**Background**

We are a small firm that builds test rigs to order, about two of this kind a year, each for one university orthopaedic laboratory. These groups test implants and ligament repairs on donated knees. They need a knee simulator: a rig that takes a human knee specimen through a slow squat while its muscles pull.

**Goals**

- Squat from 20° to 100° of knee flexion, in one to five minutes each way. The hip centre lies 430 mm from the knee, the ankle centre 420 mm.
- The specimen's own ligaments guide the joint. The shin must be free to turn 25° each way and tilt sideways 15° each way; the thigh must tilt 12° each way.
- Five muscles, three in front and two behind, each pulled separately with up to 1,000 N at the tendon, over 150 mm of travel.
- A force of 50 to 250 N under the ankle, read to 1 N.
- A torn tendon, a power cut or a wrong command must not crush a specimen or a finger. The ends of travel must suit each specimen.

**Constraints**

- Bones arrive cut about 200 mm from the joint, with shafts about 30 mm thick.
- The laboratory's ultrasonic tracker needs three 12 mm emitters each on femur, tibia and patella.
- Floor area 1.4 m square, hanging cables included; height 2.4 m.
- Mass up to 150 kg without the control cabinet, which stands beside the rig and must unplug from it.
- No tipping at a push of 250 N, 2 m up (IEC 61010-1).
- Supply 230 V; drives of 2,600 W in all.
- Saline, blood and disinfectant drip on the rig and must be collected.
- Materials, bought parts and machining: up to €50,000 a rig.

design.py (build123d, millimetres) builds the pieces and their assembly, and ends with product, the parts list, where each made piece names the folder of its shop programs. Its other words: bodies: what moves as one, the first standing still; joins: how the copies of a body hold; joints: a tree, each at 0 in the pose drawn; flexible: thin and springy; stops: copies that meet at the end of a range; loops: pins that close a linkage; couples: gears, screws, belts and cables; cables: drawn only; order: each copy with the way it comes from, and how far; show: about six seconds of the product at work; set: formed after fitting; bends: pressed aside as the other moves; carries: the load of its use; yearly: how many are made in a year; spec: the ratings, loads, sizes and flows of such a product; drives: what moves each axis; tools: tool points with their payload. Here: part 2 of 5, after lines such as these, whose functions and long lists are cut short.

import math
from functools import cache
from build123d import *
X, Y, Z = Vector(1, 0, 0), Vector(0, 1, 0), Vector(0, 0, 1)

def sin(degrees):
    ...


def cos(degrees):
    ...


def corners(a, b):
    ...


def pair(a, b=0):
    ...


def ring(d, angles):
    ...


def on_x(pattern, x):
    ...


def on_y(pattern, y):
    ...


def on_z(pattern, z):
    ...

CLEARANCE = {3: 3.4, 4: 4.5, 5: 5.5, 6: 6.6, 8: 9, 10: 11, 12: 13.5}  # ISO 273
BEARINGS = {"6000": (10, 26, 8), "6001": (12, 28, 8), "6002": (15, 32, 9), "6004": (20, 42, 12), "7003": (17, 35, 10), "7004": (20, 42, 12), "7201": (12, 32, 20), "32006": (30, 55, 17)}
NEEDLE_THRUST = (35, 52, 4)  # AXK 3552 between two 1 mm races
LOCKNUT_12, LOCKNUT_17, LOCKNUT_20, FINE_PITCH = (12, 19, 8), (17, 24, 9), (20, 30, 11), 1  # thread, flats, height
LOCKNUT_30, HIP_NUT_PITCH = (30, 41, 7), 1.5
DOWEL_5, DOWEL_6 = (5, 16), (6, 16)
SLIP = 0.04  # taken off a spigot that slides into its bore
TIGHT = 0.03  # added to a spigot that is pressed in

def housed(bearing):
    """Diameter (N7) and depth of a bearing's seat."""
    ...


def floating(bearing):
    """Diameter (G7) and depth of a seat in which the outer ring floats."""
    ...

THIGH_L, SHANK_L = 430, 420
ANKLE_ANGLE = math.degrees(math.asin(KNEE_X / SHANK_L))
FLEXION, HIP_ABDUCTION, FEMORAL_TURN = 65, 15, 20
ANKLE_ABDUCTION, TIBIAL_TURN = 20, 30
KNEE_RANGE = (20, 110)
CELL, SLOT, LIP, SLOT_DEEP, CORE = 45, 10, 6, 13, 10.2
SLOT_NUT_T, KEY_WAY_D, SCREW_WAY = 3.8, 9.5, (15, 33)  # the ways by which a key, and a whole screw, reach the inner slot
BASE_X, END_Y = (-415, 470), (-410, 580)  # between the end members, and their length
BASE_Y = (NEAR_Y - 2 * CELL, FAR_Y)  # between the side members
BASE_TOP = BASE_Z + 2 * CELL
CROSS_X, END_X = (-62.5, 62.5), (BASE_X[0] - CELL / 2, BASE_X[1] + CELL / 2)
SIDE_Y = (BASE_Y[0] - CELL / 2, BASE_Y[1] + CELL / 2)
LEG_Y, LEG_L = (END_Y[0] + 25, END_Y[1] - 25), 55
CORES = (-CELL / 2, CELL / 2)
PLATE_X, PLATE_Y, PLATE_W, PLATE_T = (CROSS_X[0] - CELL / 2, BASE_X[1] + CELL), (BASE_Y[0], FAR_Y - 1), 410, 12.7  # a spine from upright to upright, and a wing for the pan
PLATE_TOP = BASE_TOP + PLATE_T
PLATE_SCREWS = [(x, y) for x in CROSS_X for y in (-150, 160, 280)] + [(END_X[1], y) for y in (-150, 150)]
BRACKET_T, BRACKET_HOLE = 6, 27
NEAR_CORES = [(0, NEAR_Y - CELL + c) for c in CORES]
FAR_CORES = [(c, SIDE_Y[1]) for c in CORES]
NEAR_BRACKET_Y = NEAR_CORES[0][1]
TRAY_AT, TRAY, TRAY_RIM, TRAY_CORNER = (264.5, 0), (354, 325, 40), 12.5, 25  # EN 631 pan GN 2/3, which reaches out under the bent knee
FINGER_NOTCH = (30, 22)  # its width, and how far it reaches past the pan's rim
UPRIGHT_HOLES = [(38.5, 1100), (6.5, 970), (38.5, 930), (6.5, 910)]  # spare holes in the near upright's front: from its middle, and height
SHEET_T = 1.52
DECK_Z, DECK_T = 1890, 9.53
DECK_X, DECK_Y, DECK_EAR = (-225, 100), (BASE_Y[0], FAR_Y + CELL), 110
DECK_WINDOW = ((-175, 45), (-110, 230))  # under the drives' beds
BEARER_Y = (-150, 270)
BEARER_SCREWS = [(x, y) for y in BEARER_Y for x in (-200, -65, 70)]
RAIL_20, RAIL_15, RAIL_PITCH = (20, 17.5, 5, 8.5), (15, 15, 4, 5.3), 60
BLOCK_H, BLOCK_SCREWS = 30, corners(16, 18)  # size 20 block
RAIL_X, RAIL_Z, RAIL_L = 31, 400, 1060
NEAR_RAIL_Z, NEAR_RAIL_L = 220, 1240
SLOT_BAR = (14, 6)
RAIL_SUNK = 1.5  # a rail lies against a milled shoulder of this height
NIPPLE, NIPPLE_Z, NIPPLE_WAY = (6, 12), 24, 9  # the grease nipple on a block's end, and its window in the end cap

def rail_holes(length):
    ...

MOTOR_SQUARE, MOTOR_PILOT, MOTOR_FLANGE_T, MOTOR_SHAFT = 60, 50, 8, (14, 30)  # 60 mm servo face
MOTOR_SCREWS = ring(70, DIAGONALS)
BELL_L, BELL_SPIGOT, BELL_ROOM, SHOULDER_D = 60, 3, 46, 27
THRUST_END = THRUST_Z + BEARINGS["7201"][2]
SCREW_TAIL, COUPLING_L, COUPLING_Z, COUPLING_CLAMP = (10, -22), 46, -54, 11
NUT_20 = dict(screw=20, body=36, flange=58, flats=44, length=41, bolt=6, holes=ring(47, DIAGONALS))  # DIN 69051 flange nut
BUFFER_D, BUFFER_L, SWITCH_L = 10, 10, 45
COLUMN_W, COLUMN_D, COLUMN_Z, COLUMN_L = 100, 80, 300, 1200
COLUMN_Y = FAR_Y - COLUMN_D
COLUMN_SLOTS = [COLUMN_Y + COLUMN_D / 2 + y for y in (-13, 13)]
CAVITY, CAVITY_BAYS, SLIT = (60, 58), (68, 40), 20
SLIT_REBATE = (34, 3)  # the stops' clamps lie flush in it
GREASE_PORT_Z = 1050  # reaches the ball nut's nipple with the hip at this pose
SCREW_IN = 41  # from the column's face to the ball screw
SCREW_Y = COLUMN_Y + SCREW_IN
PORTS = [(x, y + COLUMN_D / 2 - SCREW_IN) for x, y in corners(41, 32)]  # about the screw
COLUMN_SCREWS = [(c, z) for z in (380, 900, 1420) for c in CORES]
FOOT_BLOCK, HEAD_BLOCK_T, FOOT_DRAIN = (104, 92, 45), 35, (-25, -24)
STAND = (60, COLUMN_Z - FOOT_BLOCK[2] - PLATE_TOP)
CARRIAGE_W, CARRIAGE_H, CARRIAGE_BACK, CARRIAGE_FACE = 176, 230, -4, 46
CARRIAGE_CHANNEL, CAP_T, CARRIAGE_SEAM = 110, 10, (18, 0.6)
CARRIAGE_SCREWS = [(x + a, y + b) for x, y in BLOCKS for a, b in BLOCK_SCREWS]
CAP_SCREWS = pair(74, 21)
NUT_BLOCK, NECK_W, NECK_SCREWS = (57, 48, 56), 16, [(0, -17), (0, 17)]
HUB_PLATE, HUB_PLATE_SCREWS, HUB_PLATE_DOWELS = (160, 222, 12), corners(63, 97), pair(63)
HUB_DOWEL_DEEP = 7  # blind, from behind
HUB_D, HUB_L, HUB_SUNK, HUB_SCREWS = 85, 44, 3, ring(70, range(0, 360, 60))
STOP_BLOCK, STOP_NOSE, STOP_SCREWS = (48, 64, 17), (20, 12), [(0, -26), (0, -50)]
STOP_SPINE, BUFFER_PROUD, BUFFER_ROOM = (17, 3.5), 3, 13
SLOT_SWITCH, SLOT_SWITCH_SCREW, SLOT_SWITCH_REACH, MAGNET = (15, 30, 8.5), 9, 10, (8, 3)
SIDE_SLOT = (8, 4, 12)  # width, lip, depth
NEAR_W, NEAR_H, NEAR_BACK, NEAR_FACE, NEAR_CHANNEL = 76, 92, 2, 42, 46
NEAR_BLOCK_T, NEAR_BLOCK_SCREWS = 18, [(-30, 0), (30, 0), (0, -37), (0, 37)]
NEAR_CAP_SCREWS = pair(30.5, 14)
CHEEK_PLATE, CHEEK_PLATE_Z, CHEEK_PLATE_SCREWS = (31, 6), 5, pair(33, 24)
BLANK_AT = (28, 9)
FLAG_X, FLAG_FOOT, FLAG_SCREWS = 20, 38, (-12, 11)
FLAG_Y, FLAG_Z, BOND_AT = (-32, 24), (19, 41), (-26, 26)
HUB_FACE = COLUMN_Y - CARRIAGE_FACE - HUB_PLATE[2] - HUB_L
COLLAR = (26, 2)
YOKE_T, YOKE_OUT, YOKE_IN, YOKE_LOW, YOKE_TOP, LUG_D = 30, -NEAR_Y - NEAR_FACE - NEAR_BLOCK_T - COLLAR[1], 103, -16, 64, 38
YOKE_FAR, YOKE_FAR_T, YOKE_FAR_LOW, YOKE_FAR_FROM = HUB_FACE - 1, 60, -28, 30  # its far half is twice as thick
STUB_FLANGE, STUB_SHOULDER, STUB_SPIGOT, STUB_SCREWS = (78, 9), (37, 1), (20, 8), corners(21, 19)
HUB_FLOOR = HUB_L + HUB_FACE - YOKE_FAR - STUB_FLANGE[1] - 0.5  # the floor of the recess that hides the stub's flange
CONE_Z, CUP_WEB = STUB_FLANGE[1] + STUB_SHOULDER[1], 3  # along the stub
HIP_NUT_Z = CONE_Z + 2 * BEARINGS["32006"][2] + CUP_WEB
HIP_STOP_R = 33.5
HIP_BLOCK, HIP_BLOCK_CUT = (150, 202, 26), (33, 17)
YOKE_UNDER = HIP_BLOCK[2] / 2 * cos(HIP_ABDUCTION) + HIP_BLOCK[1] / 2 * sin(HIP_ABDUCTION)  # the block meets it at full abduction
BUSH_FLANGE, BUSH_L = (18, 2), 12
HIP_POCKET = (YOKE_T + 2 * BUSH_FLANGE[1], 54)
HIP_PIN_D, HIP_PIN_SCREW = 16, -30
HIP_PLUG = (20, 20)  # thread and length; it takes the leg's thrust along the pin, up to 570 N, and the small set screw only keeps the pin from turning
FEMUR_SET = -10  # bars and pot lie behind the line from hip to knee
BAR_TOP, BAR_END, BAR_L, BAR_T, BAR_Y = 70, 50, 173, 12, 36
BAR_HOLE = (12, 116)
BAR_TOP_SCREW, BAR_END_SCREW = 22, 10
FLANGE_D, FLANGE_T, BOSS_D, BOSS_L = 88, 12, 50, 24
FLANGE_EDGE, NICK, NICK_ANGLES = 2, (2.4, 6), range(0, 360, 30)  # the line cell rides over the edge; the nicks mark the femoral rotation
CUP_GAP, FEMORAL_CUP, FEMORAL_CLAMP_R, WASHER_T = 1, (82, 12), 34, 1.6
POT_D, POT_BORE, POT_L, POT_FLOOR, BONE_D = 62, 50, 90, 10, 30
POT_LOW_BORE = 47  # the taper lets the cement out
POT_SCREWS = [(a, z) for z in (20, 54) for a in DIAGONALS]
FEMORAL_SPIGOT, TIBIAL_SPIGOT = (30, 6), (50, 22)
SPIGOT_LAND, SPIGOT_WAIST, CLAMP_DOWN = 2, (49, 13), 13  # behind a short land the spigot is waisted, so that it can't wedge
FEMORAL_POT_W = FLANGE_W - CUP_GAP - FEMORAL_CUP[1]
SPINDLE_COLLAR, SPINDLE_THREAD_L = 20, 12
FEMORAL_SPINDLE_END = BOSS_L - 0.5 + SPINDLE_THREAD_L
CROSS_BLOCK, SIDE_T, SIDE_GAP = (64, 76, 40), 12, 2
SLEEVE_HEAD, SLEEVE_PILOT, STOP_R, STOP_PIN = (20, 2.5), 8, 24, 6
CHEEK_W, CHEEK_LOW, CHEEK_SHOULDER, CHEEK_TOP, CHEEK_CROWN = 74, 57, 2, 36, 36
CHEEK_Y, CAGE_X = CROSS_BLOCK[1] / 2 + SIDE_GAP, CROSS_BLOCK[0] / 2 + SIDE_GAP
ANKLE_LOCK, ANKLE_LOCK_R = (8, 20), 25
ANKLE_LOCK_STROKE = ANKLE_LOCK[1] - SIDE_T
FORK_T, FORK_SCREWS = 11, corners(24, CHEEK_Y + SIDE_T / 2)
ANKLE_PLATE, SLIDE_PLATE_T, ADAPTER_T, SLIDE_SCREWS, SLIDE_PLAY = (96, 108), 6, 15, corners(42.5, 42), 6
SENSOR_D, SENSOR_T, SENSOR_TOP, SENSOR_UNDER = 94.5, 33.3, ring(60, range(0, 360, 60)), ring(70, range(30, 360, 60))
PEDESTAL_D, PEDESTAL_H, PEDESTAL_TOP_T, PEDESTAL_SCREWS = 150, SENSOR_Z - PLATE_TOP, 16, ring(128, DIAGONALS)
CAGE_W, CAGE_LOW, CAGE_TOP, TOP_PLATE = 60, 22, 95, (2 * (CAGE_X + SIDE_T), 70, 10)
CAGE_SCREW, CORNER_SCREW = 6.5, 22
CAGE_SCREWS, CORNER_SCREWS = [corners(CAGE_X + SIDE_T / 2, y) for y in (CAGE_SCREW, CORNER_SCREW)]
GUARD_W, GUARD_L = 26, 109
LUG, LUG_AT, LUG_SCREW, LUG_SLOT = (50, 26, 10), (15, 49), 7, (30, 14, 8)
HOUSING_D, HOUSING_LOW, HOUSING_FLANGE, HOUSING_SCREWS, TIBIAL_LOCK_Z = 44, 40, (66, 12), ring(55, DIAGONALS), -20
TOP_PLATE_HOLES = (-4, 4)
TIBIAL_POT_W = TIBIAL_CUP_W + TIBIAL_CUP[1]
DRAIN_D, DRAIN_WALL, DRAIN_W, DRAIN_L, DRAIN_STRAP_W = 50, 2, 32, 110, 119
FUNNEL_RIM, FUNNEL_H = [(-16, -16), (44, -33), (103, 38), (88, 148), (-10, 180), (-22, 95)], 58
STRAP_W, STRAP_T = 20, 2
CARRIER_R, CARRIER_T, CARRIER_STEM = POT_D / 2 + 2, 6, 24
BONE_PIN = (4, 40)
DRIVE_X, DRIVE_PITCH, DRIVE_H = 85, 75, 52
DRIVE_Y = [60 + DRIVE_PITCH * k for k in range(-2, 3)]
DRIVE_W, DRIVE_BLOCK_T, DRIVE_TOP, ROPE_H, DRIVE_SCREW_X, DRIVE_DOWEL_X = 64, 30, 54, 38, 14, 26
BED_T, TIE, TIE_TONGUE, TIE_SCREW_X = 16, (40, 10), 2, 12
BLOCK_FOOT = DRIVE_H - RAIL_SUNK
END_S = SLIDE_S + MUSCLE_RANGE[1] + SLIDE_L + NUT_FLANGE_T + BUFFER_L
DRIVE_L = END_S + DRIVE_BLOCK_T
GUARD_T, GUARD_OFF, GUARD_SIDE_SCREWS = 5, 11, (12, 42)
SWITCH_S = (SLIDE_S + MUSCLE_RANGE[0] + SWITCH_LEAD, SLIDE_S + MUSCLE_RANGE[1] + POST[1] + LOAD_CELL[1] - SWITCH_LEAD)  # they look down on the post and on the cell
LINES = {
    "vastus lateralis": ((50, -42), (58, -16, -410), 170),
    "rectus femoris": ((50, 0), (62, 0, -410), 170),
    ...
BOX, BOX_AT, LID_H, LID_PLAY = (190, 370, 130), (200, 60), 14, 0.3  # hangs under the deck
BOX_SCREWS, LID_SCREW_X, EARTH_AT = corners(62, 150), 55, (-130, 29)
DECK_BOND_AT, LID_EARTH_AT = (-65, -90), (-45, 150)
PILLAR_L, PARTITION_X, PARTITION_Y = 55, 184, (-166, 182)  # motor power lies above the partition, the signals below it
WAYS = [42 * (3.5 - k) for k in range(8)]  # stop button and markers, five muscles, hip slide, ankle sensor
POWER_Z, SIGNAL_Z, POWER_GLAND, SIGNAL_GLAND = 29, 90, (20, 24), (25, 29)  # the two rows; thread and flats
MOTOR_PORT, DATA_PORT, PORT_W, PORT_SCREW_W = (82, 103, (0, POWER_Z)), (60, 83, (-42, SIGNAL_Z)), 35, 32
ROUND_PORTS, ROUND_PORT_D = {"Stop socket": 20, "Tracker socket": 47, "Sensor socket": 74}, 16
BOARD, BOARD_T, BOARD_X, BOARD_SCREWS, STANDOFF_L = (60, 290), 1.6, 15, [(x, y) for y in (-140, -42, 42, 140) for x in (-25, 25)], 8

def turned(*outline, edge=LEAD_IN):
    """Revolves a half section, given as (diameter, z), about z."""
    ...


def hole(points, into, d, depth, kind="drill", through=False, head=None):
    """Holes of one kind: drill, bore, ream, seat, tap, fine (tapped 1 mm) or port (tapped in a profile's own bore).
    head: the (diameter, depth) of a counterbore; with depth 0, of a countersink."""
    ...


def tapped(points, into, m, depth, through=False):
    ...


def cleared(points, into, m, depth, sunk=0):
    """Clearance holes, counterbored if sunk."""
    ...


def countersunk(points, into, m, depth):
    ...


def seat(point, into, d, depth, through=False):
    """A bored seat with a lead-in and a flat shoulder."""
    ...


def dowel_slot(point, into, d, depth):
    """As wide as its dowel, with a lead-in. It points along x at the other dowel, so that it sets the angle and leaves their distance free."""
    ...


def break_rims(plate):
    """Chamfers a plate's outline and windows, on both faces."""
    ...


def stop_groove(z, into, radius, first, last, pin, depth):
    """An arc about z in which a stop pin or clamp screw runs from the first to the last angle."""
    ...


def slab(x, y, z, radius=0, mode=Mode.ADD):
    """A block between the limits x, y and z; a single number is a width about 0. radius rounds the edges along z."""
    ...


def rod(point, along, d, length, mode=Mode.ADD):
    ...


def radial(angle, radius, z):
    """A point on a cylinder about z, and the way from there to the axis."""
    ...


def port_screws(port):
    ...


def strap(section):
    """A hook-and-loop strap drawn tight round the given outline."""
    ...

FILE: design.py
def wrapped(radius, x, y):
    """The outline round a circle and a bar whose outer corners are (x, y) and (x, -y)."""
    touch = math.degrees(math.atan2(y, x) + math.acos(radius / math.hypot(x, y)))
    a, b = ring(2 * radius, (touch, -touch))
    with BuildSketch() as s:
        with BuildLine():
            Polyline(b, (x, -y), (x, y), a)
            ThreePointArc(a, (-radius, 0), b)
        make_face()
    return s.sketch


def make_marker_strap():
    return strap(wrapped(POT_D / 2, CARRIER_R + CARRIER_T, CARRIER_STEM / 2))


def make_drain_strap():
    """Round the drain tube and the front guard bar."""
    with BuildPart() as p:
        inside = wrapped(DRAIN_D / 2, DRAIN_D / 2 + SIDE_T, GUARD_W / 2)
        with BuildSketch():
            offset(inside, STRAP_T / 2)
            add(inside, mode=Mode.SUBTRACT)
        extrude(amount=STRAP_W)
    return p.part


# ================================================================ what the rig works on; the origin of both bones is the knee's centre
def limb(rows):
    """A loft along z through ellipses (z, centre x, half depth, half width)."""
    return Solid.make_loft([Wire(Edge.make_ellipse(a, b, Plane(origin=(x, 0, z)))) for z, x, a, b in rows])


FEMUR_MOUTH = THIGH_L + FEMORAL_POT_W - POT_L
TIBIA_MOUTH = TIBIAL_POT_W + POT_L - SHANK_L
CONDYLE_R = 35  # the two condyles as one ball in the capsule
FEMUR_ROWS = [(12, 1, 30, 19), (26, 4, 27, 19), (42, 8, 22, 20), (60, 10, 19, 20), (80, 9, 18, 19), (100, 5, 18, 18), (118, -2, 18, 17), (FEMUR_MOUTH - 2, FEMUR_SET + 2, 19, 17)]
TIBIA_ROWS = [(TIBIA_MOUTH + 2, 0, 23, 23), (-108, -2, 26, 27), (-90, -4, 31, 32), (-70, -3, 35, 36), (-48, 0, 37, 40), (-24, 2, 39, 45), (0, 4, 39, 47), (22, 9, 34, 44), (44, 16, 26, 36), (60, 20, 20, 27), (70, 21, 13, 17), (74, 21, 5, 7)]
FLAP_ROWS = [(-166, 98, 4, 3), (-158, 86, 10, 7), (-142, 69, 9, 9), (-108, 49, 8, 8), (-80, 29, 10, 9), (-66, 16, 8, 8)]  # a strip of tissue hangs over the funnel


def make_femur():
    with BuildPart() as p:
        add(limb(FEMUR_ROWS))
        rod((FEMUR_SET, 0, FEMUR_MOUTH - 6), Z, BONE_D, POT_L - POT_FLOOR + 6)
        Sphere(CONDYLE_R)
    return p.part


def make_tibia():
    """Tibia with the joint capsule, patellar ligament and patella, which wrap the condyles."""
    with BuildPart() as p:
        add(limb(TIBIA_ROWS))
        add(Pos(0, 10, 0) * limb(FLAP_ROWS))
        rod((0, 0, TIBIA_MOUTH + 6), -Z, BONE_D, POT_L - POT_FLOOR + 6)
        Sphere(CONDYLE_R + 0.2, mode=Mode.SUBTRACT)
        front, back = KNEE_RANGE[0] - 9, KNEE_RANGE[1] + 5
        with BuildSketch(Plane.XZ) as sweep:
            Polygon((0, 0), (32 * cos(front) - 8 * sin(front), 32 * sin(front) + 8 * cos(front)), (30 * cos(front) - 120 * sin(front), 30 * sin(front) + 120 * cos(front)), (-120, 120),
                    (-120 * sin(back) - 12 * cos(back), 120 * cos(back) - 12 * sin(back)), (-30 * cos(back) - 8 * sin(back), 8 * cos(back) - 30 * sin(back)), align=None)
            Circle(19, mode=Mode.SUBTRACT)
        extrude(sweep.sketch, 60, both=True, mode=Mode.SUBTRACT)
        pin = KNEE.inverse() * PATELLA_PIN
        add(pin * Solid.make_cylinder(BONE_PIN[0] / 2, BONE_PIN[1]), mode=Mode.SUBTRACT)
    return p.part


def make_cement():
    """Poured into the pot round the bone and its screws."""
    with BuildPart() as p:
        turned((BONE_D + 0.1, POT_FLOOR), (POT_LOW_BORE - 0.1, POT_FLOOR), (POT_BORE - 0.1, POT_L), (POT_BORE - 0.1, POT_L + 2), (BONE_D + 0.1, POT_L + 2), edge=0)
        for angle, z in POT_SCREWS:
            rod(*radial(angle, POT_D / 2, z), 6.1, POT_D / 2, Mode.SUBTRACT)
    return p.part


def make_funnel():
    """The film that leads drips into the drain tube; z = 0 is the tube's mouth."""
    neck, middle, angles = DRAIN_D - 2 * DRAIN_WALL + 0.6, Vector(35, 65), (-140, -80, -20, 40, 100, 160, 220)
    with BuildPart() as p:
        for film, mode in ((0, Mode.ADD), (0.6, Mode.SUBTRACT)):
            mouth = Wire([Edge.make_circle(neck / 2 - film, start_angle=a, end_angle=b) for a, b in zip(angles, angles[1:])])
            rim = Wire.make_polygon([Vector(c) + (middle - Vector(c)).normalized() * 2 * film + Z * FUNNEL_H for c in FUNNEL_RIM])
            add(Solid.make_loft([mouth, rim], ruled=True), mode=mode)
        turned((neck - 1.2, -30), (neck, -30), (neck, 0), (neck - 1.2, 0), edge=0)
    return p.part


# ================================================================ frame
def t_slot(width=SLOT, lip=LIP, deep=SLOT_DEEP):
    """A slot that opens at y = 0 and reaches toward -y."""
    side = [(width / 2, 1), (width / 2, -lip), (width, -lip), (width, 3 - deep), (width - 3, -deep)]
    with BuildSketch() as s:
        Polygon(*side[::-1], *[(-x, y) for x, y in side], align=None)
    return s.sketch


@cache
def profile_section(cells):
    """45 x 45, or 90 along x by 45."""
    cores = CORES if cells == 2 else (0,)
    slot = t_slot()
    with BuildSketch() as s:
        RectangleRounded(cells * CELL, CELL, 3)
        with Locations(*[Pos(c, 0) * Rot(0, 0, a) * Pos(0, CELL / 2) for c in cores for a in (0, 180)], *[Rot(0, 0, a) * Pos(0, cells * CELL / 2) for a in (90, 270)]):
            add(slot, mode=Mode.SUBTRACT)
        with Locations(*[(c, 0) for c in cores]):
            Circle(CORE / 2, mode=Mode.SUBTRACT)
        with Locations(*corners(cells * CELL / 2 - 6.25, CELL / 2 - 6.25)):
            RectangleRounded(8.5, 8.5, 1, mode=Mode.SUBTRACT)
        if cells == 2:
            side = [(10.5, -20.5), (10.5, -11), (14, -7.5), (14, 7.5), (10.5, 11), (10.5, 20.5)]
            Polygon(*side, *[(-x, y) for x, y in side[::-1]], align=None, mode=Mode.SUBTRACT)
    return s.sketch


def profile(cells, length):
    extrude(profile_section(cells), length)


def tap_ends(points, length, m=12, depth=27):
    """Threads in the profile's own core bores."""
    hole(on_z(points, 0), Z, m, depth, "port")
    hole(on_z(points, length), -Z, m, depth, "port")


def make_side_member():
    with BuildPart() as p:
        profile(2, BASE_X[1] - BASE_X[0])
        tap_ends(pair(CELL / 2), BASE_X[1] - BASE_X[0])
        hole([(c, CELL / 2, x - BASE_X[0]) for x in CROSS_X for c in CORES], -Y, KEY_WAY_D, CELL, through=True)
        hole([(CELL, 0, x - BASE_X[0]) for x in CORES], -X, KEY_WAY_D, 2 * CELL, through=True)
    return p.part


def make_end_member():
    """Runs past the side members to the legs."""
    with BuildPart() as p:
        profile(2, END_Y[1] - END_Y[0])
        hole([(c, CELL / 2, y - END_Y[0]) for y in SIDE_Y for c in CORES], -Y, KEY_WAY_D, CELL, through=True)
        hole([(CELL, 0, y - END_Y[0]) for y in LEG_Y], -X, KEY_WAY_D, 2 * CELL, through=True)
    return p.part


def make_cross_member():
    with BuildPart() as p:
        profile(2, BASE_Y[1] - BASE_Y[0])
        tap_ends(pair(CELL / 2), BASE_Y[1] - BASE_Y[0])
    return p.part


def make_leg():
    with BuildPart() as p:
        profile(1, LEG_L)
        tap_ends([(0, 0)], LEG_L)
    return p.part


def make_near_upright():
    with BuildPart() as p:
        profile(2, DECK_Z - PLATE_TOP)
        tap_ends(pair(CELL / 2), DECK_Z - PLATE_TOP)
        hole([(x, -CELL / 2, z - PLATE_TOP) for x, z in UPRIGHT_HOLES], Y, 4, 2, through=True)
    return p.part


def make_far_upright():
    with BuildPart() as p:
        profile(2, DECK_Z - BASE_TOP)
        tap_ends(pair(CELL / 2), DECK_Z - BASE_TOP)
        hole([(x, CELL / 2, z - BASE_TOP) for x, z in COLUMN_SCREWS], -Y, *SCREW_WAY)
    return p.part


def make_deck_bearer():
    with BuildPart() as p:
        profile(1, DECK_X[1] - DECK_X[0])
    return p.part


def make_base_plate():
    with BuildPart() as p:
        with BuildSketch() as s:
            with Locations((sum(PLATE_X) / 2, 0)):
                Rectangle(PLATE_X[1] - PLATE_X[0], PLATE_W)
            with Locations((0, sum(PLATE_Y) / 2)):
                Rectangle(-2 * PLATE_X[0], PLATE_Y[1] - PLATE_Y[0])
            fillet(s.vertices(), 6)
            with Locations(TRAY_AT):
                RectangleRounded(TRAY[0] - 2 * TRAY_RIM + 2, TRAY[1] - 2 * TRAY_RIM + 2, TRAY_CORNER + 1, mode=Mode.SUBTRACT)
                RectangleRounded(FINGER_NOTCH[0], TRAY[1] + 2 * FINGER_NOTCH[1], 12, mode=Mode.SUBTRACT)
        extrude(amount=PLATE_T)
        break_rims(p)
        countersunk(on_z(PLATE_SCREWS, PLATE_T), -Z, 8, PLATE_T)
        cleared(on_z(NEAR_CORES, PLATE_T), -Z, 12, PLATE_T)
        cleared([(0, SCREW_Y, PLATE_T)], -Z, 10, PLATE_T)
        tapped(on_z(PEDESTAL_SCREWS + pair(CELL / 2 + BRACKET_HOLE, NEAR_BRACKET_Y), PLATE_T), -Z, 8, PLATE_T, through=True)
    return p.part


def drive_spots(pattern):
    """The same spots (across, along) of each muscle drive, on the deck."""
    return [(DRIVE_X - s, y - x) for y in DRIVE_Y for x, s in pattern]


BLOCK_S = (DRIVE_BLOCK_T / 2, END_S + DRIVE_BLOCK_T / 2)
DRIVE_BOLTS, DRIVE_DOWELS, TIE_SCREWS = [[spot for s in BLOCK_S for spot in pair(x, s)] for x in (DRIVE_SCREW_X, DRIVE_DOWEL_X, TIE_SCREW_X)]
GUARD_SCREWS, GUARD_X = [(0, s) for s in BLOCK_S], DRIVE_W / 2 + GUARD_OFF + GUARD_T
GUARD_SIDE_HOLES = [(s, y) for s in BLOCK_S for y in GUARD_SIDE_SCREWS]


def make_deck():
    with BuildPart() as p:
        with BuildSketch() as s:
            with Locations((sum(DECK_X) / 2, sum(BEARER_Y) / 2)):
                Rectangle(DECK_X[1] - DECK_X[0], BEARER_Y[1] - BEARER_Y[0] + CELL)
            with Locations((0, sum(DECK_Y) / 2)):
                Rectangle(DECK_EAR, DECK_Y[1] - DECK_Y[0])
            with Locations((BOX_AT[0] - 10, BOX_AT[1])):
                Rectangle(BOX[0] + 20, BOX[1])
            with Locations(tuple(sum(span) / 2 for span in DECK_WINDOW)):
                Rectangle(*[b - a for a, b in DECK_WINDOW], mode=Mode.SUBTRACT)
            fillet(s.vertices(), 10)
        extrude(amount=DECK_T)
        break_rims(p)
        tapped(on_z([(BOX_AT[0] + x, BOX_AT[1] + y) for x, y in BOX_SCREWS], DECK_T), -Z, 5, DECK_T, through=True)
        tapped([(BOX_AT[0] + DECK_BOND_AT[0], BOX_AT[1] - DECK_BOND_AT[1], DECK_T)], -Z, 4, DECK_T, through=True)
        cleared(on_z(NEAR_CORES + FAR_CORES, DECK_T), -Z, 12, DECK_T)
        cleared(on_z(BEARER_SCREWS + drive_spots(DRIVE_BOLTS), DECK_T), -Z, 8, DECK_T)
    return p.part


def make_drive_guard():
    with BuildPart() as p:
        slab((DRIVE_X - DRIVE_L, DRIVE_X), (DRIVE_Y[0] - GUARD_X, DRIVE_Y[-1] + GUARD_X), (0, GUARD_T), 2)
        hole(on_z(drive_spots(GUARD_SCREWS), GUARD_T), -Z, 5, GUARD_T, through=True)
        hole(on_z(drive_spots([(0, s) for s in SWITCH_S]), GUARD_T), -Z, 18, GUARD_T, through=True)
    return p.part


def make_guard_side():
    """Closes the outer drive's flank from the deck to the lid; y = 0 is the screw's height."""
    with BuildPart() as p:
        slab((0, DRIVE_L), (1 - BLOCK_FOOT - BED_T, DRIVE_TOP + TIE[1] - 0.5), (0, GUARD_T), 2)
        hole(on_z(GUARD_SIDE_HOLES, GUARD_T), -Z, 5, GUARD_T, through=True)
    return p.part


def folded_tray(size, t):
    """A floor with four walls folded up at an inside radius of t; the corners have a square relief."""
    x, y, height = size
    for angle, span, width in ((0, x, y), (90, y, x)):
        with BuildSketch(Plane.XZ.rotated((0, 0, angle))) as section:
            with Locations((0, height)):
                RectangleRounded(span, 2 * height, 2 * t)
                RectangleRounded(span - 2 * t, 2 * height - 2 * t, t, mode=Mode.SUBTRACT)
            with Locations((0, 2 * height)):
                Rectangle(2 * span, 2 * height, mode=Mode.SUBTRACT)
        extrude(section.sketch, width / 2 - 2 * t, both=True)


LID = (BOX[0] + 2 * (SHEET_T + LID_PLAY), BOX[1] + 2 * (SHEET_T + LID_PLAY), LID_H)
LID_Z = BOX[2] + 2 * SHEET_T
STANDOFFS = [(BOARD_X + x, y) for x, y in BOARD_SCREWS]


def make_connector_box():
    """The rig's cables come in at +x; the cabinet's plug in at -y, the end toward the far upright, clear of the working space."""
    x, y, _ = BOX
    with BuildPart() as p:
        folded_tray(BOX, SHEET_T)
        hole(on_z(BOX_SCREWS, SHEET_T), -Z, CLEARANCE[5], SHEET_T, through=True)
        hole(on_z([DECK_BOND_AT], SHEET_T), -Z, CLEARANCE[4], SHEET_T, through=True)
        hole([(x / 2, way, POWER_Z) for way in WAYS[1:7]], -X, POWER_GLAND[0] + 0.3, SHEET_T, through=True)
        hole([(x / 2, way, SIGNAL_Z) for way in WAYS], -X, SIGNAL_GLAND[0] + 0.3, SHEET_T, through=True)
        hole([(u, -y / 2, SIGNAL_Z) for u in ROUND_PORTS.values()], Y, ROUND_PORT_D + 0.3, SHEET_T, through=True)
        for port in (MOTOR_PORT, DATA_PORT):
            cut, _, (u, z) = port
            slab((u - cut / 2, u + cut / 2), (-y / 2, SHEET_T - y / 2), (z - PORT_W / 2, z + PORT_W / 2), mode=Mode.SUBTRACT)
            hole([(u + a, -y / 2, z + b) for a, b in port_screws(port)], Y, CLEARANCE[4], SHEET_T, through=True)
        hole(on_x([EARTH_AT], -x / 2), X, 4, SHEET_T, through=True)
        for side in (-1, 1):
            hole(on_y(pair(LID_SCREW_X, LID_Z - LID_H + 5), side * y / 2), -side * Y, 4.2, SHEET_T, through=True)
    return p.part


def make_partition():
    """An earthed screen between the motor cables and the amplifier board, which it carries. The earth wires pass its short end."""
    with BuildPart() as p:
        slab(PARTITION_X, PARTITION_Y, (0, SHEET_T), 4)
        hole(on_z(BOX_SCREWS, SHEET_T), -Z, CLEARANCE[5], SHEET_T, through=True)
        hole(on_z(STANDOFFS, SHEET_T), -Z, 4.2, SHEET_T, through=True)
    return p.part


def make_box_lid():
    with BuildPart() as p:
        folded_tray(LID, SHEET_T)
        hole(on_z([LID_EARTH_AT], SHEET_T), -Z, 4, SHEET_T, through=True)
        for side in (-1, 1):
            hole(on_y(pair(LID_SCREW_X, LID_H - 5), side * LID[1] / 2), -side * Y, 3.9, SHEET_T, through=True)
    return p.part


def make_amplifier_board():
    """Six bridge amplifiers and their 5 V supply."""
    with BuildPart() as p:
        slab(*BOARD, (0, BOARD_T))
        hole(on_z(BOARD_SCREWS, BOARD_T), -Z, 3.2, BOARD_T, through=True)
    return p.part


# ================================================================ hip slide
@cache
def column_section():
    """The housing profile of a linear unit, as its maker sells it by the metre. It lies about the ball screw; the rails' face looks toward -y."""
    slot = t_slot(*SIDE_SLOT)
    with BuildSketch() as s:
        with Locations((0, COLUMN_D / 2 - SCREW_IN)):
            RectangleRounded(COLUMN_W, COLUMN_D, 2)
        with Locations((0, -SCREW_IN)):  # the rails' shoulders
            Rectangle(2 * RAIL_X - RAIL_20[0], 2 * RAIL_SUNK)
        RectangleRounded(*CAVITY, 5, mode=Mode.SUBTRACT)
        RectangleRounded(*CAVITY_BAYS, 3, mode=Mode.SUBTRACT)
        with Locations((0, -SCREW_IN)):
            Rectangle(SLIT, CAVITY[1], mode=Mode.SUBTRACT)
        with Locations((0, -SCREW_IN - RAIL_SUNK)):
            Rectangle(SLIT_REBATE[0], 2 * SLIT_REBATE[1], mode=Mode.SUBTRACT)
        with Locations(*[Pos(0, COLUMN_D / 2 - SCREW_IN) * Rot(0, 0, a) * Pos(y - COLUMN_Y - COLUMN_D / 2, COLUMN_W / 2) for a in (90, 270) for y in COLUMN_SLOTS]):
            add(slot, mode=Mode.SUBTRACT)
        with Locations(*PORTS):
            Circle(3.4, mode=Mode.SUBTRACT)
    return s.sketch


def make_column():
    with BuildPart() as p:
        extrude(column_section(), COLUMN_L)
        tap_ends(PORTS, COLUMN_L, 8, 20)
        tapped([(x, -SCREW_IN, RAIL_Z - COLUMN_Z + z) for x in (-RAIL_X, RAIL_X) for z in rail_holes(RAIL_L)], Y, 5, 8.5)
        tapped([(-COLUMN_W / 2, COLUMN_D / 2 - SCREW_IN, GREASE_PORT_Z - COLUMN_Z)], X, 6, (COLUMN_W - CAVITY_BAYS[0]) / 2, through=True)
        tapped([(x, COLUMN_D - SCREW_IN, z - COLUMN_Z) for x, z in COLUMN_SCREWS], -Y, 8, COLUMN_D - SCREW_IN - CAVITY[1] / 2, through=True)
    return p.part


def thrust_seat(thickness):
    """The seat of the paired thrust bearings, and the motor's bolt circle."""
    seat((0, 0, 0), Z, housed("7201")[0], THRUST_END)
    hole([(0, 0, 0)], Z, SHOULDER_D, thickness, "bore", through=True)
    tapped(on_z(MOTOR_SCREWS, 0), Z, 5, 14)


def make_foot_block():
    """Holds the screw's floating end, and drains the column."""
    w, d, h = FOOT_BLOCK
    with BuildPart() as p:
        slab(w, (COLUMN_D - SCREW_IN - d, COLUMN_D - SCREW_IN), (0, h), 3)
        seat((0, 0, h), -Z, *floating("6002"))
        hole([(0, 0, h)], -Z, SHOULDER_D, 14, "bore")
        cleared(on_z(PORTS, 0), Z, 8, h, 10)
        tapped([(0, 0, 0)], Z, 10, 18)
        hole(on_z([FOOT_DRAIN], 0), Z, 6, h, through=True)
    return p.part


def make_column_stand():
    """Sets the column's height, and ties it to the base plate."""
    d, h = STAND
    with BuildPart() as p:
        turned((0, 0), (d, 0), (d, h), (0, h))
        cleared([(0, 0, 0)], Z, 10, h)
    return p.part


def make_head_block():
    """The screw hangs in it, on the block's own shoulder, and the motor stands above, out of the wet; z = 0 is the motor's side"""
    with BuildPart() as p:
        slab(COLUMN_W, (-SCREW_IN, COLUMN_D - SCREW_IN), (0, HEAD_BLOCK_T), 3)
        thrust_seat(HEAD_BLOCK_T)
        cleared(on_z(PORTS, 0), Z, 8, HEAD_BLOCK_T)
    return p.part

def make_motor_bell():
    """Carries the motor, and its spigot clamps the thrust bearings' outer rings through the shim."""
    with BuildPart() as p:
        slab(MOTOR_SQUARE, MOTOR_SQUARE, (-BELL_L, 0))
        rod((0, 0, 0), Z, BEARINGS["7201"][1] - SLIP, BELL_SPIGOT)
        seat((0, 0, -BELL_L), Z, MOTOR_PILOT, 4)
        hole([(0, 0, -BELL_L)], Z, BELL_ROOM, BELL_L - 6, "bore")
        hole([(0, 0, BELL_SPIGOT)], -Z, SHOULDER_D, BELL_SPIGOT + 6, "bore", through=True)
        cleared(on_z(MOTOR_SCREWS, -BELL_L), Z, 5, BELL_L)
        hole([(MOTOR_SQUARE / 2, COUPLING_CLAMP, COUPLING_Z + z) for z in (7, COUPLING_L - 7)], -X, 8, 19, through=True)  # in line with the coupling's clamp screws
    return p.part


MAGNETS = [(NUT_BLOCK[0] / 2, y - SCREW_Y, 0) for y in COLUMN_SLOTS]


def make_nut_block():
    w, d, h = NUT_BLOCK
    reach = SCREW_IN + BLOCK_H
    with BuildPart() as p:
        with BuildSketch(Plane.XY.offset(-h / 2)) as s:
            RectangleRounded(w, d, 3)
            with Locations((0, -reach / 2)):
                Rectangle(NECK_W, reach)
            fillet([v for v in s.vertices() if abs(abs(v.X) - NECK_W / 2) < 0.01 and v.Y > 1 - reach], 8.5)
        extrude(amount=h)
        seat((0, 0, -h / 2), Z, NUT_20["body"], h, through=True)
        tapped(on_z(NUT_20["holes"], -h / 2), Z, 6, 12)
        tapped(on_y(NECK_SCREWS, -reach), Y, 8, 20)
        hole(MAGNETS, -X, MAGNET[0] + 0.1, MAGNET[1])
    return p.part


def make_carriage():
    """z = 0 is the column's face."""
    with BuildPart() as p:
        slab(CARRIAGE_W, CARRIAGE_H, (CARRIAGE_BACK, CARRIAGE_FACE))
        slab(CARRIAGE_CHANNEL, CARRIAGE_H, (CARRIAGE_BACK, BLOCK_H), mode=Mode.SUBTRACT)
        cleared(on_z(CARRIAGE_SCREWS, CARRIAGE_FACE), -Z, 5, CARRIAGE_FACE - BLOCK_H, 5.5)
        cleared(on_z(NECK_SCREWS, CARRIAGE_FACE), -Z, 8, CARRIAGE_FACE - BLOCK_H, 8.5)
        tapped(on_z(HUB_PLATE_SCREWS, CARRIAGE_FACE), -Z, 8, 20)
        hole(on_z(HUB_PLATE_DOWELS, CARRIAGE_FACE), -Z, DOWEL_6[0], 10, "ream")
        for way in (-1, 1):
            (z, deep), x = CARRIAGE_SEAM, way * CARRIAGE_W / 2
            with BuildSketch(Plane.XZ):
                Polygon((x, z - deep), (x, z + deep), (x - way * deep, z), align=None)
            extrude(amount=CARRIAGE_H / 2, both=True, mode=Mode.SUBTRACT)
            tapped(on_y(CAP_SCREWS, way * CARRIAGE_H / 2), -way * Y, 4, 9)
    return p.part


def rail_window(x):
    """Room for a rail in an end cap, and above it the way for the grease gun's nozzle."""
    slab((x - 12, x + 12), (-9, RAIL_20[1] + 1), (0, CAP_T), 3.5, Mode.SUBTRACT)
    slab((x - NIPPLE_WAY / 2, x + NIPPLE_WAY / 2), (0, NIPPLE_Z + NIPPLE_WAY / 2), (0, CAP_T), 3.5, Mode.SUBTRACT)


def make_end_cap():
    """Closes the carriage round the rails; y = 0 is the column's face."""
    with BuildPart() as p:
        slab(CARRIAGE_W, (CARRIAGE_BACK, CARRIAGE_FACE), (0, CAP_T), 1)
        slab(COLUMN_W + 4, (CARRIAGE_BACK - 9, RAIL_SUNK + 1), (0, CAP_T), 3.5, Mode.SUBTRACT)
        for x in (-RAIL_X, RAIL_X):
            rail_window(x)
        for x in (-58, 58):  # the notches in its front edge
            slab((x - 4, x + 4), (CARRIAGE_FACE - 14, CARRIAGE_FACE + 9), (CAP_T - 4, CAP_T), 3.5, Mode.SUBTRACT)
        cleared(on_z(CAP_SCREWS, CAP_T), -Z, 4, CAP_T, 4.5)
    return p.part


def make_stop_block():
    """Clamped behind the column's slit at any height, to suit the specimen, and too wide to turn there.
    Its nose passes between the ball nut's screw heads, and is the hard stop; y = 0 is the nose's face, z = 0 the column's wall."""
    (w, length, h), (nose, nose_l), sunk = STOP_BLOCK, STOP_NOSE, BUFFER_L - BUFFER_PROUD
    with BuildPart() as p:
        with BuildSketch() as s:
            with Locations((0, -(length + nose_l) / 2)):
                RectangleRounded(w, length - nose_l, 3)
            with Locations((0, -length / 2)):
                Rectangle(nose, length)
            fillet([v for v in s.vertices() if abs(abs(v.X) - nose / 2) < 0.01 and abs(v.Y + nose_l) < 0.01], 5.5)
        extrude(amount=-h)
        tapped(on_z(STOP_SCREWS, 0), -Z, 8, h, through=True)
        hole([(0, 0, -h / 2)], -Y, 4, sunk + 8, "tap", head=(BUFFER_ROOM, sunk))
    return p.part


def make_stop_clamp():
    """Lies flush in the slit's rebate, z = 0, so that the carriage passes over it. Its two screws hold 6 kN by friction."""
    (w, t), (spine, deep), span = SLIT_REBATE, STOP_SPINE, (-STOP_BLOCK[1], -STOP_NOSE[1])
    with BuildPart() as p:
        slab(w - 1, span, (0, t))
        slab(spine, span, (-deep, 0))
        countersunk(on_z(STOP_SCREWS, t), -Z, 8, t + deep)
    return p.part


def make_hub_plate():
    w, h, t = HUB_PLATE
    with BuildPart() as p:
        slab(w, h, (0, t))
        seat((0, 0, t), -Z, HUB_D, HUB_SUNK)
        hole([(0, 0, t)], -Z, 50, t, "bore", through=True)  # room for the locknut
        cleared(on_z(HUB_PLATE_SCREWS, t), -Z, 8, t)
        countersunk(on_z(HUB_SCREWS, 0), Z, 6, t - HUB_SUNK)
        first, second = on_z(HUB_PLATE_DOWELS, 0)
        hole([first], Z, DOWEL_6[0], HUB_DOWEL_DEEP, "ream")
        dowel_slot(second, Z, DOWEL_6[0], HUB_DOWEL_DEEP)
    return p.part


def make_hub():
    """Two taper roller bearings stand back to back on its web; z = 0 is the hub plate's face."""
    d, w = housed("32006")
    body, recess, web = HUB_D - SLIP, STUB_FLANGE[0] + 1, HUB_L + HUB_FACE - YOKE_FAR - CONE_Z - w
    with BuildPart() as p:
        turned((d, -HUB_SUNK), (body, -HUB_SUNK), (body, HUB_L), (recess, HUB_L), (recess, HUB_FLOOR), (d, HUB_FLOOR), (d, web), (round(d) - 7, web), (round(d) - 7, web - CUP_WEB), (d, web - CUP_WEB))
        stop_groove(HUB_FLOOR, -Z, HIP_STOP_R, 90, 90 + FLEXION, 6, 5)
        tapped(on_z(HUB_SCREWS, -HUB_SUNK), Z, 6, 13)
    return p.part


def make_slot_bar():
    """It stands on the base plate, which brings its holes to the rail's."""
    with BuildPart() as p:
        slab(SLOT_BAR[0], (PLATE_TOP - NEAR_RAIL_Z, NEAR_RAIL_L), (-SLOT_BAR[1], 0))
        tapped([(0, y, 0) for y in rail_holes(NEAR_RAIL_L)], -Z, 5, SLOT_BAR[1], through=True)
    return p.part


def make_near_carriage():
    """z = 0 is the near upright's face."""
    with BuildPart() as p:
        slab(NEAR_W, NEAR_H, (NEAR_BACK, NEAR_FACE))
        slab(NEAR_CHANNEL, NEAR_H, (NEAR_BACK, BLOCK_H), mode=Mode.SUBTRACT)
        cleared(on_z(BLOCK_SCREWS, NEAR_FACE), -Z, 5, NEAR_FACE - BLOCK_H, 5.5)
        tapped(on_z(NEAR_BLOCK_SCREWS[:2], NEAR_FACE), -Z, 6, 11)
        tapped(on_z(NEAR_BLOCK_SCREWS[2:], NEAR_FACE), -Z, 6, NEAR_FACE - BLOCK_H, through=True)
        for way in (-1, 1):
            tapped(on_y(NEAR_CAP_SCREWS, way * NEAR_H / 2), -way * Y, 4, 9)
            tapped(on_x(CHEEK_PLATE_SCREWS, way * NEAR_W / 2), -way * X, 5, 9)
    return p.part


def make_near_cap():
    with BuildPart() as p:
        slab(NEAR_W + 8, (1, BLOCK_H + 2), (0, CAP_T), 1)
        rail_window(0)
        cleared(on_z(NEAR_CAP_SCREWS, CAP_T), -Z, 4, CAP_T, 4.5)
    return p.part


def make_side_guard():
    """The steel plate on each flank of the near carriage; its screws lie in long scallops."""
    w, t = CHEEK_PLATE
    with BuildPart() as p:
        slab(NEAR_H, (CHEEK_PLATE_Z, CHEEK_PLATE_Z + w), (0, t))
        with BuildSketch(Plane.XY.offset(t)):
            with Locations(*[(x, y - 8) for x, y in CHEEK_PLATE_SCREWS]):
                SlotOverall(29, 13, 90)
        extrude(amount=-3, mode=Mode.SUBTRACT)
        cleared(on_z(CHEEK_PLATE_SCREWS, t), -Z, 5, t)
    return p.part


def make_near_block():
    """Its bearing floats along the hip axis, so that the two rails needn't be exactly parallel."""
    d, w = floating("6004")
    with BuildPart() as p:
        slab(NEAR_W + 4, NEAR_H, (0, NEAR_BLOCK_T))
        for way in (-1, 1):  # the step down each flank
            slab(tuple(sorted((way * (NEAR_W / 2 - 1), way * NEAR_W))), NEAR_H, (0, 7), mode=Mode.SUBTRACT)
        seat((0, 0, NEAR_BLOCK_T), -Z, d, w)
        hole([(0, 0, NEAR_BLOCK_T)], -Z, round(d) - 6, NEAR_BLOCK_T, "bore", through=True)
        cleared(on_z(NEAR_BLOCK_SCREWS, NEAR_BLOCK_T), -Z, 6, NEAR_BLOCK_T, 7)
        tapped([(-BLANK_AT[0], NEAR_H / 2, BLANK_AT[1])], -Y, 6, 8)
        tapped([(-x, NEAR_H / 2, BLANK_AT[1]) for x in FLAG_SCREWS], -Y, 4, 8)
    return p.part


def make_cable_flag():
    """Stands on the near block and takes the bonding lead; x = 0 is its face."""
    t = SHEET_T
    with BuildPart() as p:
        with BuildSketch(Plane.XZ) as section:
            Polygon((-FLAG_FOOT, 0), (0, 0), (0, FLAG_Z[0]), (-t, FLAG_Z[0]), (-t, t), (-FLAG_FOOT, t), align=None)
            fillet(section.vertices().sort_by_distance((0, 0, 0))[0], 2 * t)
            fillet(section.vertices().sort_by_distance((-t, t, 0))[0], t)
        extrude(amount=NEAR_BLOCK_T / 2, both=True)
        slab((-t, 0), FLAG_Y, FLAG_Z)
        hole([(x - FLAG_X, 0, t) for x in FLAG_SCREWS], -Z, CLEARANCE[4], t, through=True)
        hole(on_x([BOND_AT], 0), -X, CLEARANCE[4], t, through=True)
    return p.part


# ================================================================ hip
def yoke_half(start, out, low):
    """The outline (y, z) of the bridge from start outward, with its leg."""
    return [(start, YOKE_UNDER), (YOKE_IN, YOKE_UNDER), (YOKE_IN, low), (out, low), (out, YOKE_TOP - 14), (out - 14, YOKE_TOP)]


def make_yoke():
    """Bridges the hip block from stub to stub; its lug carries the abduction bearings."""
    d, w = housed("6001")
    with BuildPart() as p:
        with BuildSketch(Plane.YZ) as s:
            near = [(-y, z) for y, z in yoke_half(LUG_D / 2, YOKE_OUT, YOKE_LOW)[::-1]]
            Polygon((LUG_D / 2, 0), (LUG_D / 2, YOKE_UNDER), (YOKE_FAR_FROM, YOKE_UNDER), (YOKE_FAR_FROM, YOKE_TOP), *near, (-LUG_D / 2, 0), align=None)
            fillet([v for v in s.vertices() if abs(v.Y - YOKE_UNDER) < 0.01 and v.X < YOKE_FAR_FROM - 1], 8.5)
            Circle(LUG_D / 2)
        extrude(amount=YOKE_T / 2, both=True)
        with BuildSketch(Plane.YZ) as far:
            Polygon(*yoke_half(YOKE_FAR_FROM, YOKE_FAR, YOKE_FAR_LOW), (YOKE_FAR_FROM, YOKE_TOP), align=None)
            fillet(far.vertices().sort_by_distance((YOKE_IN, YOKE_UNDER, 0))[0], 8.5)
        extrude(amount=YOKE_FAR_T / 2, both=True)
        for way in (-1, 1):
            seat((way * YOKE_T / 2, 0, 0), -way * X, d, w)
        hole([(YOKE_T / 2, 0, 0)], -X, round(d) - 4, YOKE_T, through=True)
        hole([(0, -YOKE_OUT, 0)], Y, BEARINGS["6004"][0], YOKE_OUT - YOKE_IN, "ream", through=True)
        hole([(0, YOKE_FAR, 0)], -Y, STUB_SPIGOT[0], YOKE_FAR - YOKE_IN, "ream", through=True)
        tapped(on_y(STUB_SCREWS, YOKE_FAR), -Y, 8, YOKE_FAR - YOKE_IN, through=True)
    return p.part


def make_far_stub():
    """Its flange is bolted to the yoke's leg, z = 0."""
    (flange, t), journal, spigot, end = STUB_FLANGE, BEARINGS["32006"][0], STUB_SPIGOT[0] - SLIP, HIP_NUT_Z - 3
    with BuildPart() as p:
        turned((0, -STUB_SPIGOT[1]), (spigot, -STUB_SPIGOT[1]), (spigot, 0), (flange, 0), (flange, t), (STUB_SHOULDER[0], t), (STUB_SHOULDER[0], CONE_Z),
               (journal, CONE_Z), (journal, end), *threaded_end(LOCKNUT_30[0], end, 1, HIP_NUT_PITCH), edge=0.7)
        countersunk(on_z(STUB_SCREWS, t), -Z, 8, t)
        hole([(0, -HIP_STOP_R, t)], -Z, 6, t, "ream", through=True)
    return p.part


def make_near_stub():
    """Pressed in up to its collar, and shut in by the near block; it only steadies the hip fore and aft. z = 0 is the yoke's outer face."""
    (d, _, w), low = BEARINGS["6004"], YOKE_IN - YOKE_OUT
    with BuildPart() as p:
        turned((0, low), (d + TIGHT, low), (d + TIGHT, 0), (COLLAR[0], 0), COLLAR, (d, COLLAR[1]), (d, COLLAR[1] + w + 1), (0, COLLAR[1] + w + 1))
    return p.part


def make_hip_bush():
    """Pressed into the front wall of the hip block's window, z = 0; its flange bears on the front inner ring."""
    bore, (flange, t) = BEARINGS["6001"][0], BUSH_FLANGE
    with BuildPart() as p:
        turned((0, -BUSH_L), (HIP_PIN_D + TIGHT, -BUSH_L), (HIP_PIN_D + TIGHT, 0), (flange, 0), (flange, t), (0, t), edge=0.3)
        hole([(0, 0, t)], -Z, bore, BUSH_L + t, "ream", through=True)
    return p.part


def spacer(bore, length, ends, collar):
    """Lies between two inner rings; its collar keeps it near the axis until the shaft is in."""
    turned((0, 0), (ends, 0), (ends, 3), (collar, 3), (collar, length - 3), (ends, length - 3), (ends, length), (0, length), edge=0.3)
    hole([(0, 0, 0)], Z, bore, length, through=True)


def make_hip_spacer():
    """Between the abduction bearings"""
    bore, _, w = BEARINGS["6001"]
    with BuildPart() as p:
        spacer(bore + 0.2, YOKE_T - 2 * w, 16, 23)
    return p.part


def make_hip_pin():
    """Slides through both bearings by hand; the plug behind it closes the stack of inner rings with its shoulder, z = 0. The thread in its end takes a puller."""
    body, journal, tip, tail = HIP_PIN_D - SLIP / 2, BEARINGS["6001"][0] - SLIP / 2, -YOKE_T - BUSH_FLANGE[1] - BUSH_L, (HIP_BLOCK[0] - YOKE_T) / 2 - HIP_PLUG[1]
    with BuildPart() as p:
        turned((0, tip), (journal, tip), (journal, 0), (body, 0), (body, tail), (0, tail))
        tapped([(0, 0, tail)], -Z, 6, 12)
    return p.part


BAR_SCREWS = [(FEMUR_SET + x, y) for x, y in corners(BAR_TOP_SCREW, BAR_Y)]


def make_hip_block():
    (x, y, t), (a, b) = HIP_BLOCK, HIP_BLOCK_CUT
    with BuildPart() as p:
        with BuildSketch():
            side = [(x / 2 - a, -y / 2), (x / 2, b - y / 2), (x / 2, y / 2 - b), (x / 2 - a, y / 2)]
            Polygon(*side, *[(-u, -v) for u, v in side], align=None)
            RectangleRounded(*HIP_POCKET, 7, mode=Mode.SUBTRACT)
        extrude(amount=t / 2, both=True)
        tapped(on_z([line[0] for line in LINES.values()], t / 2), -Z, 8, t, through=True)
        cleared(on_z(BAR_SCREWS, t / 2), -Z, 6, t, 8)
        tapped([(-x / 2, 0, 0)], X, HIP_PLUG[0], HIP_PLUG[1] + 4)
        hole([(-x / 2, 0, 0)], X, HIP_PIN_D, (x + HIP_POCKET[0]) / 2 + BUSH_L + 1, "ream")
        tapped([(HIP_PIN_SCREW, 0, t / 2)], -Z, 5, (t - HIP_PIN_D) / 2 + 1, through=True)
    return p.part


def make_thigh_bar():
    with BuildPart() as p:
        with BuildSketch(Plane.XZ):
            Polygon((-BAR_END / 2, -BAR_L), (BAR_END / 2, -BAR_L), (BAR_TOP / 2, 0), (-BAR_TOP / 2, 0), align=None)
        extrude(amount=BAR_T / 2, both=True)
        hole([(0, BAR_T / 2, -BAR_HOLE[1])], -Y, BAR_HOLE[0], BAR_T, through=True)
        tapped(on_z(pair(BAR_TOP_SCREW), 0), -Z, 6, 14)
        tapped(on_z(pair(BAR_END_SCREW), -BAR_L), Z, 6, 13)
    return p.part


def make_femoral_flange():
    """A turntable: needles below and an angular contact bearing above carry 3.2 kN with 150 N m. The slots' ends stop the femoral rotation."""
    d, w = housed("7004")
    recess, deep, bore, shoulder = NEEDLE_THRUST[1] + 0.4, NEEDLE_THRUST[2] - CUP_GAP, BEARINGS["7004"][0] + 1, BOSS_L - w
    with BuildPart() as p:
        turned((recess, 0), (FLANGE_D, 0), (FLANGE_D, FLANGE_T - FLANGE_EDGE), (FLANGE_D - 2 * FLANGE_EDGE, FLANGE_T), (BOSS_D, FLANGE_T), (BOSS_D, BOSS_L), (d, BOSS_L), (d, shoulder),
               (round(d) - 6, shoulder), (round(d) - 6, shoulder - 1), (bore, shoulder - 1), (bore, deep), (recess, deep))
        for angle in (0, 180):
            stop_groove(0, Z, FEMORAL_CLAMP_R, angle - FEMORAL_TURN, angle + FEMORAL_TURN, 8, FLANGE_T)
        with BuildSketch(Plane.XY.offset(FLANGE_T)):
            with PolarLocations(FLANGE_D / 2 + 1, len(NICK_ANGLES)):
                SlotCenterToCenter(4, NICK[0])
        extrude(amount=-NICK[1], mode=Mode.SUBTRACT)
        cleared(on_z(corners(BAR_END_SCREW, BAR_Y), 0), Z, 6, FLANGE_T, 6.5)
    return p.part


def threaded_end(m, z, way, pitch=FINE_PITCH):
    """The half section of a spindle's fine-threaded end, from the journal's end outward, with its relief."""
    relief, start = m - 2 * pitch, z + way * 2 * pitch
    return [(relief, z), (relief, start), (m, start), (m, z + way * SPINDLE_THREAD_L), (0, z + way * SPINDLE_THREAD_L)]


def make_femoral_cup():
    """Register for the pot, with the hollow spindle that its draw bolt passes; z = 0 is the flange's underside."""
    (d, h), journal, (register, spigot) = FEMORAL_CUP, BEARINGS["7004"][0], FEMORAL_SPIGOT
    low, pilot, pilot_top, end = -CUP_GAP - h, NEEDLE_THRUST[0] - SLIP, NEEDLE_THRUST[2] - CUP_GAP - 0.5, FEMORAL_SPINDLE_END - SPINDLE_THREAD_L
    with BuildPart() as p:
        turned((0, low + spigot + 0.5), (register, low + spigot + 0.5), (register, low), (d, low), (d, -CUP_GAP), (pilot, -CUP_GAP), (pilot, pilot_top),
               (journal, pilot_top), (journal, end), *threaded_end(LOCKNUT_20[0], end, 1))
        cleared([(0, 0, FEMORAL_SPINDLE_END)], -Z, 10, FEMORAL_SPINDLE_END - low - spigot)
        tapped(on_z(pair(FEMORAL_CLAMP_R), -CUP_GAP), -Z, 8, h, through=True)
    return p.part


def bone_pot(spigot, waist=()):
    """z = 0 is the face that it stands on."""
    d, length = spigot[0] - SLIP, spigot[1]
    turned((0, -length), (d, -length), *waist, (d, 0), (POT_D, 0), (POT_D, POT_L), (POT_BORE, POT_L), (POT_LOW_BORE, POT_FLOOR), (0, POT_FLOOR))
    for angle, z in POT_SCREWS:
        point, into = radial(angle, POT_D / 2, z)
        tapped([point], into, 6, (POT_D - POT_LOW_BORE) / 2, through=True)


def make_femoral_pot():
    with BuildPart() as p:
        bone_pot(FEMORAL_SPIGOT)
        tapped([(0, 0, -FEMORAL_SPIGOT[1])], Z, 10, FEMORAL_SPIGOT[1] + POT_FLOOR, through=True)
    return p.part


def make_tibial_pot():
    """The cup's clamp screws bear in the waist."""
    d, low, (waist, length) = TIBIAL_SPIGOT[0] - SLIP, SPIGOT_LAND - TIBIAL_SPIGOT[1], SPIGOT_WAIST
    with BuildPart() as p:
        bone_pot(TIBIAL_SPIGOT, [(d, low), (waist, low + 1.5), (waist, low + length - 1.5), (d, low + length)])
    return p.part


# ================================================================ ankle
def make_pedestal():
    room = 106
    with BuildPart() as p:
        turned((0, PEDESTAL_H - PEDESTAL_TOP_T), (room, PEDESTAL_H - PEDESTAL_TOP_T), (room, 0), (PEDESTAL_D, 0), (PEDESTAL_D, PEDESTAL_H), (0, PEDESTAL_H), edge=1)
        cleared(on_z(SENSOR_UNDER, PEDESTAL_H), -Z, 6, PEDESTAL_TOP_T)
        cleared(on_z(PEDESTAL_SCREWS, PEDESTAL_H), -Z, 8, PEDESTAL_H, PEDESTAL_H - 49)
    return p.part


def make_adapter_plate():
    with BuildPart() as p:
        slab(*ANKLE_PLATE, (0, ADAPTER_T))
        cleared(on_z(SENSOR_TOP, ADAPTER_T), -Z, 6, ADAPTER_T, 7)
        tapped(on_z(SLIDE_SCREWS, ADAPTER_T), -Z, 5, ADAPTER_T, through=True)
    return p.part


def make_slide_plate():
    """Its slots shift the ankle sideways, until it is plumb under the hip."""
    with BuildPart() as p:
        with BuildSketch():
            Rectangle(*ANKLE_PLATE)
            with Locations(*SLIDE_SCREWS):
                SlotCenterToCenter(SLIDE_PLAY, CLEARANCE[5], 90, mode=Mode.SUBTRACT)
        extrude(amount=SLIDE_PLATE_T)
        countersunk(on_z(FORK_SCREWS, 0), Z, 5, SLIDE_PLATE_T)
    return p.part


def make_fork_base():
    with BuildPart() as p:
        slab(CHEEK_W, 2 * (CHEEK_Y + SIDE_T), (0, FORK_T))
        cleared(on_z(FORK_SCREWS, FORK_T), -Z, 5, FORK_T)
    return p.part


def pivot_seat():
    """A gimbal bearing goes in from the outside, z = SIDE_T."""
    seat((0, 0, SIDE_T), -Z, *housed("6002"))
    hole([(0, 0, SIDE_T)], -Z, SHOULDER_D, SIDE_T, "bore", through=True)


def make_cheek():
    side = [(CHEEK_W / 2, -CHEEK_LOW), (CHEEK_W / 2, CHEEK_SHOULDER), (CHEEK_CROWN / 2, CHEEK_TOP)]
    with BuildPart() as p:
        with BuildSketch():
            Polygon(*side, *[(-x, y) for x, y in side[::-1]], align=None)
        extrude(amount=SIDE_T)
        pivot_seat()
        stop_groove(0, Z, STOP_R, -FLEXION, 0, STOP_PIN, 4)
        stop_groove(0, Z, STOP_R, 180, 180 + FLEXION, STOP_PIN, 4)
        tapped([(x, -CHEEK_LOW, SIDE_T / 2) for x, _ in FORK_SCREWS[:2]], Y, 5, 15)
    return p.part


ANKLE_LOCK_AT = ring(2 * ANKLE_LOCK_R, [ANKLE_ANGLE])[0]


def make_lock_cheek():
    """The far cheek; its thumb screw holds the shank at the loading pose while the specimen is changed"""
    with BuildPart() as p:
        add(make_cheek())
        tapped(on_z([ANKLE_LOCK_AT], SIDE_T), -Z, ANKLE_LOCK[0], SIDE_T, through=True)
    return p.part


def make_cage_plate():
    side = [(CAGE_W / 2 - 10, -CAGE_LOW), (CAGE_W / 2, 10 - CAGE_LOW), (CAGE_W / 2, CAGE_TOP)]
    with BuildPart() as p:
        with BuildSketch():
            Polygon(*side, *[(-x, y) for x, y in side[::-1]], align=None)
        extrude(amount=SIDE_T)
        pivot_seat()
        stop_groove(0, Z, STOP_R, -ANKLE_ABDUCTION, ANKLE_ABDUCTION, STOP_PIN, 4)
        cleared([(LUG_AT[0] + x, LUG_AT[1], SIDE_T) for x in (-LUG_SCREW, LUG_SCREW)], -Z, 4, SIDE_T)
        tapped(on_y(pair(CAGE_SCREW, SIDE_T / 2), CAGE_TOP), -Y, 6, 13)
        tapped(on_y(pair(CORNER_SCREW, SIDE_T / 2), CAGE_TOP), -Y, 5, 12)
    return p.part


# The four faces of the cross block that carry a pivot: the way out, half the block's size there, and where the stop pin stands.
PIVOTS = [(-Y, CROSS_BLOCK[1] / 2, X), (Y, CROSS_BLOCK[1] / 2, X), (X, CROSS_BLOCK[0] / 2, Y), (-X, CROSS_BLOCK[0] / 2, -Y)]


def make_cross_block():
    with BuildPart() as p:
        slab(*CROSS_BLOCK)
        for out, half, side in PIVOTS:
            seat(out * half, -out, BEARINGS["6002"][0], SLEEVE_PILOT)
            tapped([out * half], -out, 6, SLEEVE_PILOT + 14)
            hole([out * half + side * STOP_R], -out, STOP_PIN, 7, "ream")
        hole([(-ANKLE_LOCK_R, CROSS_BLOCK[1] / 2, 0)], -Y, ANKLE_LOCK[0] + 0.2, ANKLE_LOCK_STROKE - SIDE_GAP + 1)
    return p.part


SLEEVE_L = SIDE_T + SIDE_GAP + SLEEVE_PILOT


def make_pivot_sleeve():
    """z = 0 lies under its head."""
    (d, _, w), (head, t) = BEARINGS["6002"], SLEEVE_HEAD
    with BuildPart() as p:
        turned((0, -SLEEVE_L), (d - SLIP / 2, -SLEEVE_L), (d - SLIP / 2, -w - 2), (d, -w - 1), (d, 0), (head, 0), (head, t), (0, t))
        cleared([(0, 0, t)], -Z, 6, SLEEVE_L + t, 6.5)
    return p.part


def make_top_plate():
    t = TOP_PLATE[2]
    with BuildPart() as p:
        slab(*TOP_PLATE[:2], (0, t))
        seat((0, 0, t), -Z, HOUSING_D, t, through=True)
        cleared(on_z(CAGE_SCREWS, t), -Z, 6, t)
        cleared(on_z(CORNER_SCREWS, t), -Z, 5, t)
        tapped(on_z(HOUSING_SCREWS, t), -Z, 4, t, through=True)
        tapped([(x, -TOP_PLATE[1] / 2, t / 2) for x in TOP_PLATE_HOLES], Y, 3, 5)
    return p.part
